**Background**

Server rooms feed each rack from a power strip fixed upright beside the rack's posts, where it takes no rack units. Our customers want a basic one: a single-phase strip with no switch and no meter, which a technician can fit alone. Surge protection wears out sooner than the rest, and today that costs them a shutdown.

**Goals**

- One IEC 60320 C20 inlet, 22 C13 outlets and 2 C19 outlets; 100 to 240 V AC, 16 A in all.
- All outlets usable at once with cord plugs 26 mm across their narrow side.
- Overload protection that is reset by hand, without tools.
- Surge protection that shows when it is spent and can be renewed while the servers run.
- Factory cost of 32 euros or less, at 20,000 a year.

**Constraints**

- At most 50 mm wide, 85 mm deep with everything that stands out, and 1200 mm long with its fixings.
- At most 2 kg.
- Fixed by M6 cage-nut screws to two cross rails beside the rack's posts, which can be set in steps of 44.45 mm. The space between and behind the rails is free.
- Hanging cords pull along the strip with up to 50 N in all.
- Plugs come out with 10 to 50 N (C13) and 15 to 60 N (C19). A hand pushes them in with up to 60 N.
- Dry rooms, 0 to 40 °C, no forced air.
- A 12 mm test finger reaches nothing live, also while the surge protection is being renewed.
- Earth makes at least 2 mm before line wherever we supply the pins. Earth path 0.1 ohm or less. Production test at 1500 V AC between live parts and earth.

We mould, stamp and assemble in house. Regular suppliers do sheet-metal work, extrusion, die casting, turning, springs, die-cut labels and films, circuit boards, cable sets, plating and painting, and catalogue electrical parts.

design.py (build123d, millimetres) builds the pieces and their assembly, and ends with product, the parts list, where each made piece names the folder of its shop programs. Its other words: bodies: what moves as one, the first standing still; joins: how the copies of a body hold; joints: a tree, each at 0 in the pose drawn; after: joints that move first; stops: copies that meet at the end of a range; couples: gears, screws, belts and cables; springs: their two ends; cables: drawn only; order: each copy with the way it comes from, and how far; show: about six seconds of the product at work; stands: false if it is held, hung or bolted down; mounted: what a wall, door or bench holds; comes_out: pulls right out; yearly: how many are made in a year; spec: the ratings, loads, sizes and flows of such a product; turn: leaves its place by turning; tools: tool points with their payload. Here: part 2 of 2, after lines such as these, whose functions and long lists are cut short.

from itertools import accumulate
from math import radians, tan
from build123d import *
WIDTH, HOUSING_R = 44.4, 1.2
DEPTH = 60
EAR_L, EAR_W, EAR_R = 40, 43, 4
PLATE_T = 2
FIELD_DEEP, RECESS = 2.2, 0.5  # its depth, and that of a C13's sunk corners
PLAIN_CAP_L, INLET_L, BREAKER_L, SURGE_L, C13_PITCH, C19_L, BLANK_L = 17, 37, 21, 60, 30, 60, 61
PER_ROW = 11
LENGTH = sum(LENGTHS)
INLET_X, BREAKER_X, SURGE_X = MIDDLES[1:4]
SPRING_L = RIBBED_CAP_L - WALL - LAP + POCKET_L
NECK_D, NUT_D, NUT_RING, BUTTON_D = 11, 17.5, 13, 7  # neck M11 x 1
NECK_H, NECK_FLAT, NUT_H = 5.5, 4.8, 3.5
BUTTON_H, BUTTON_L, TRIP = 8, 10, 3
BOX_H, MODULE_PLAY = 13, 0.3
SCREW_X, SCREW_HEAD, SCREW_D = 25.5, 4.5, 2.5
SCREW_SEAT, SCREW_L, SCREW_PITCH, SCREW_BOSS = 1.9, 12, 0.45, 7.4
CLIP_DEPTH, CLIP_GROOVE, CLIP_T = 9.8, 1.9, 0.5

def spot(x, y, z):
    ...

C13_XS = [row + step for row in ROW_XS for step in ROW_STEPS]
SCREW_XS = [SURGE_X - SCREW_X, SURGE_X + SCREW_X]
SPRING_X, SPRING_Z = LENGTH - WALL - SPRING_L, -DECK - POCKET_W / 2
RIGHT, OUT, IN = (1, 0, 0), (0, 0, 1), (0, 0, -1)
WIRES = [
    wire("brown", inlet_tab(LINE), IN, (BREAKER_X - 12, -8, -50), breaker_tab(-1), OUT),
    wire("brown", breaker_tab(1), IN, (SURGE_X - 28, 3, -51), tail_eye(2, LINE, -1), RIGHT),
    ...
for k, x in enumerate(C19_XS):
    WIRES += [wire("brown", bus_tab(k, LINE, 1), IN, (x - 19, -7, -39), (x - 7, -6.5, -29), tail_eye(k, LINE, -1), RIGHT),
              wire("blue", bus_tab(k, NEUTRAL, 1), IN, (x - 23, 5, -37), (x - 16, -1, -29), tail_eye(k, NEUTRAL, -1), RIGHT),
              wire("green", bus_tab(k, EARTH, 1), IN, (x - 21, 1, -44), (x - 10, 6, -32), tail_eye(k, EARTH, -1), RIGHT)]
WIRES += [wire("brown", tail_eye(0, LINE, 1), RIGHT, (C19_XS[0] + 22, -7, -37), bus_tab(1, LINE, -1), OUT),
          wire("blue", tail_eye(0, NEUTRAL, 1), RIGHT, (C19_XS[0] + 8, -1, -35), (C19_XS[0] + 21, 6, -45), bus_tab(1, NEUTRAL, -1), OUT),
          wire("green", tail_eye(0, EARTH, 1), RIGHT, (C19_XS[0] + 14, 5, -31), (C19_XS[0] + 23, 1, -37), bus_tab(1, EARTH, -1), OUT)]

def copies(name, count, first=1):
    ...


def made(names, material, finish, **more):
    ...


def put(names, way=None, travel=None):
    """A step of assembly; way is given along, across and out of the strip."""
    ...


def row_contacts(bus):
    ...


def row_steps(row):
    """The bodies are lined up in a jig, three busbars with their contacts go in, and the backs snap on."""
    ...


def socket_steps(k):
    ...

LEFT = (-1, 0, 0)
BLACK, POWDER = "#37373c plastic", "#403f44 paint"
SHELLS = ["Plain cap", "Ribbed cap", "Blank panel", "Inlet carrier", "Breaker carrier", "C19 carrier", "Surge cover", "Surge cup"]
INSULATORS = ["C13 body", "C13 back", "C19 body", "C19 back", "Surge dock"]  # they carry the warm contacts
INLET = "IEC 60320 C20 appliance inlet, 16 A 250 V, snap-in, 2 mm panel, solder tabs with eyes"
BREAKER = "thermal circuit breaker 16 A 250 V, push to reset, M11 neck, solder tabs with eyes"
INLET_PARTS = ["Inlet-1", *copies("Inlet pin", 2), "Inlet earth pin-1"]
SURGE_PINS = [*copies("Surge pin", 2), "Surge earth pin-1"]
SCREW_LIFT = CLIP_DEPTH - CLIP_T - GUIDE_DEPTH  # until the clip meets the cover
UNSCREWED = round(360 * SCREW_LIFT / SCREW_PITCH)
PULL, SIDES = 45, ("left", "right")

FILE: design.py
def thread(male, d, pitch, z0, z1):
    return [{"male": male, "d": d, "pitch": pitch, "from": [0, 0, z0], "to": [0, 0, z1]}]


product = {
    "name": "0U rack power strip, 22 C13 and 2 C19, with breaker and surge module",
    "yearly": 20000,

    "pieces": {
        **made(["Housing"], "aluminium 6063-T6", POWDER),
        **made(["Ear"], "structural steel S355", POWDER),
        **made(["Liner"], "PC V0", "white plastic"),
        **made(["Spring"], "stainless steel 304", "stainless steel"),
        **made(SHELLS, "PC-ABS V0", BLACK),
        **made(INSULATORS, "PC V0", BLACK),
        **made(["C13 contact"], "phosphor bronze", "tin", flexible=True, set=True),
        **made(["C19 contact"], "phosphor bronze", "tin", flexible=True),
        **made(["Busbar"], "copper", "tin"),
        **made(["Surge pin", "Surge earth pin"], "brass C260", "tin"),
        **made(["Surge board"], "FR4", "green plastic"),
        "LED": {"bought": "LED 3 mm green, milky lens, on a nylon stand-off", "finish": "white plastic", "grams": 0.3},
        "Inlet": {"bought": INLET, "material": "PA6 V0", "finish": "#2a2a2e plastic", "grams": 8},
        "Inlet pin": {"bought": INLET, "material": "brass C260", "finish": "nickel", "grams": 2},
        "Inlet earth pin": {"bought": INLET, "material": "brass C260", "finish": "nickel", "grams": 2.3},
        "Breaker": {"bought": BREAKER, "material": "PA6 V0", "finish": "#2a2a2e plastic", "grams": 18, "threads": thread(True, NECK_D, 1, -PLATE_T, NECK_H)},
        "Reset button": {"bought": BREAKER, "material": "PA6 V0", "finish": "black plastic", "grams": 0.5},
        "Breaker nut": {"bought": "round panel nut M11x1, brass, black, with thread-locking patch", "material": "brass C360", "finish": "#403f44 paint", "grams": 4,
                        "threads": thread(False, NECK_D, 1, 0, NUT_H - RECESS)},
        "Captive screw": {"bought": "captive pan head screw M2.5 x 12, cross recess, grooved for a clip", "material": "steel", "finish": "nickel", "grams": 0.6,
                          "threads": thread(True, SCREW_D, SCREW_PITCH, SCREW_SEAT - CLIP_DEPTH, -SCREW_L)},
        "Clip": {"bought": "DIN6799 1.9"},
        "Insert": {"bought": "INSERT M2.5x4"},
        "End screw": {"bought": "TAPPING 3.5x13", "finish": "zinc steel"},
        "Ear washer": {"bought": "toothed lock washer DIN 6798 A M3.5", "material": "spring steel", "finish": "zinc steel", "grams": 0.1},
        "Earth stud": {"bought": "STUD M4x10"},
        "Toothed washer": {"bought": "toothed lock washer DIN 6798 A M4", "material": "spring steel", "finish": "zinc steel", "grams": 0.2},
        "Earth terminal": {"bought": "bare ring terminal 2.5 mm2, M4", "material": "copper, tinned", "finish": "tin", "grams": 1.2},
        "Earth nut": {"bought": "ISO10511 M4"},
    },
    "bodies": {
        "frame": ["Housing-1"],
        "button": ["Reset button-1"],
        "surge module": ["Surge cover-1", "Surge cup-1", "Surge board-1", "LED-1", *SURGE_PINS],
        "left screw": ["Captive screw-1", "Clip-1"],
        "right screw": ["Captive screw-2", "Clip-2"],
    },
    "joins": [
        ["Liner-1", "Housing-1", "glue"], ["Earth stud-1", "Housing-1", "press"], ["Inlet-1", "Inlet carrier-1", "snap"],
        *[[f"Insert-{k}", "Surge dock-1", "press"] for k in (1, 2)],  # knurled and set hot
        *[[f"Clip-{k}", f"Captive screw-{k}", "snap"] for k in (1, 2)],
        *[[f"C19 body-{k}", f"C19 carrier-{k}", "snap"] for k in (1, 2)],
        *[[f"C19 back-{k + 1}", body, "snap"] for k, body in enumerate(["C19 body-1", "C19 body-2", "Surge dock-1"])],
        *[[f"C13 back-{k + 1}", f"C13 body-{k + 1}", "snap"] for k in range(len(C13_XS))],
        *[[contact, f"Busbar-{bus + 1}", join] for bus in range(6) for contact in row_contacts(bus) for join in ("stake", "solder")],
        *[[part, "Surge board-1", "solder"] for part in [*SURGE_PINS, "LED-1"]],
        ["Surge cup-1", "Surge cover-1", "weld"],  # by ultrasound; the rim is drawn as welded, without its energy director
    ],
    "joints": [
        # The breaker's own spring throws the button out, and its contacts latch it in.
        {"name": "trip", "type": "slide", "on": "frame", "moves": "button", "at": spot(BREAKER_X, 0, BUTTON_H), "axis": [0, -1, 0], "range": [0, TRIP]},
        {"name": "pull", "type": "slide", "on": "frame", "moves": "surge module", "at": spot(SURGE_X, 0, 0), "axis": [0, -1, 0], "range": [0, PULL],
         "comes_out": True, "after": {f"undo {side}.turn": UNSCREWED for side in SIDES}},
        *[{"name": f"undo {side}", "type": "turn-slide", "on": "surge module", "moves": f"{side} screw", "at": spot(x, 0, 0), "axis": [0, -1, 0],
           "range": {"slide": [0, SCREW_LIFT], "turn": [0, UNSCREWED]}} for side, x in zip(SIDES, SCREW_XS)],
    ],
    "couples": [{"follows": f"undo {side}.slide", "drive": f"undo {side}.turn", "ratio": SCREW_PITCH / 360, "between": [f"Insert-{k}", f"Captive screw-{k}"]}
                for k, side in enumerate(SIDES, 1)],
    "stops": [{"joint": "pull", "at": 0, "between": ["Surge cover-1", "Surge dock-1"]},
              *[{"joint": f"undo {side}.slide", "at": SCREW_LIFT, "between": [f"Clip-{k}", "Surge cover-1"]} for k, side in enumerate(SIDES, 1)]],
    "springs": [{"copy": "Spring-1", "from": ["frame", spot(SPRING_X, 0, SPRING_Z)], "to": ["frame", spot(SPRING_X + SPRING_L, 0, SPRING_Z)]}],
    "cables": WIRES,
    "order": [
        *row_steps(0), *row_steps(1),
        *[{"group": f"C19 {k + 1}", "steps": [put(f"C19 carrier-{k + 1}"), put(f"C19 body-{k + 1}", OUT, 40), *socket_steps(k)]} for k in (0, 1)],
        {"group": "dock", "steps": [put("Surge dock-1"), put(copies("Insert", 2), OUT, 20), *socket_steps(2)]},
        {"group": "breaker", "steps": [put("Breaker carrier-1"), put(["Breaker-1", "Reset button-1"], IN, 20), put("Breaker nut-1", OUT, 15)]},
        {"group": "inlet", "steps": [put("Inlet carrier-1"), put(INLET_PARTS, OUT, 40)]},
        {"group": "board", "steps": [put("Surge board-1"), put(SURGE_PINS, IN, 10), put("LED-1", OUT, 10)]},
        {"group": "module", "steps": [put("Surge cup-1"), put("@board", OUT, 35), put("Surge cover-1", OUT, 30), put(copies("Captive screw", 2), OUT, 20),
                                      put(copies("Clip", 2), (0, -1, 0), 25)]},
        {"group": "wired chain", "steps": [put("@inlet"), *[put(f"@{group}", RIGHT, 20) for group in ("breaker", "dock", "row 1", "C19 1", "row 2", "C19 2")]]},
        put("Housing-1"), put("Earth stud-1", IN, 15), put("Liner-1", OUT, DEPTH), put("@wired chain", RIGHT, LENGTH),
        put("Blank panel-1", RIGHT, BLANK_L + 20), put("Spring-1", RIGHT, 40),
        put("Toothed washer-1", OUT, DEPTH + 5),
        {"put": ["Earth terminal-1"], "path": [[0, -12, 0], [-30, 0, 0]]},
        put("Earth nut-1", OUT, DEPTH + 5),
        put("Plain cap-1", LEFT, 25), put("Ribbed cap-1", RIGHT, 25),
        put("Ear-1", LEFT, 20), put(copies("Ear washer", 4), LEFT, 50), put(copies("End screw", 4), LEFT, 50),
        put("Ear-2", RIGHT, 20), put(copies("Ear washer", 4, 5), RIGHT, 50), put(copies("End screw", 4, 5), RIGHT, 50),
        put("@module", OUT, PULL),
    ],
    "show": [
        {"light": True, "seconds": 0.8},
        {"light": False, "move": {"trip": TRIP}, "seconds": 0.3}, {"move": {"trip": 0}, "seconds": 0.6},
        {"light": True, "move": {"undo left.turn": UNSCREWED, "undo right.turn": UNSCREWED}, "seconds": 1},
        {"light": False, "move": {"pull": PULL}, "seconds": 1.2}, {"move": {"pull": 0}, "seconds": 1.2},
        {"light": True, "move": {"undo left.turn": 0, "undo right.turn": 0}, "seconds": 1},
    ],
    "stands": False,
    "mounted": copies("Ear", 2),
    "spec": {
        "size": [LENGTH + 2 * EAR_L, DEPTH + BOX_H, WIDTH], "grams": 1400, "volts": 230, "ip": 20,
        "watts": 6,
        "mates": [["C13 body-1", "C13"], ["C19 body-1", "C19"], ["Inlet-1", "C20"]],
        "swap": {"pull": [0, -1, 0], "grip": "Surge cover-1", "tools": True, "undo": copies("Captive screw", 2)},
        "amps": {**{bus: 16 for bus in copies("Busbar", 6)}, "C19 contact-1": 16, "C13 contact-1": 10},
        # Inlet and surge pins are live only while the connector or the dock covers them.
        "live": {copy: 230 for copy in [*[name for bus in (0, 1, 3, 4) for name in (f"Busbar-{bus + 1}", *row_contacts(bus))],
                                        *[f"C19 contact-{k}" for k in (1, 2, 4, 5, 7, 8)]]},
        "loads": [{"on": f"C13 body-{PER_ROW}", "newtons": 50, "way": [0, -1, 0]}, {"on": "C19 body-1", "newtons": 60, "way": [0, 1, 0]}],  # a plug's pull and push
    },
}
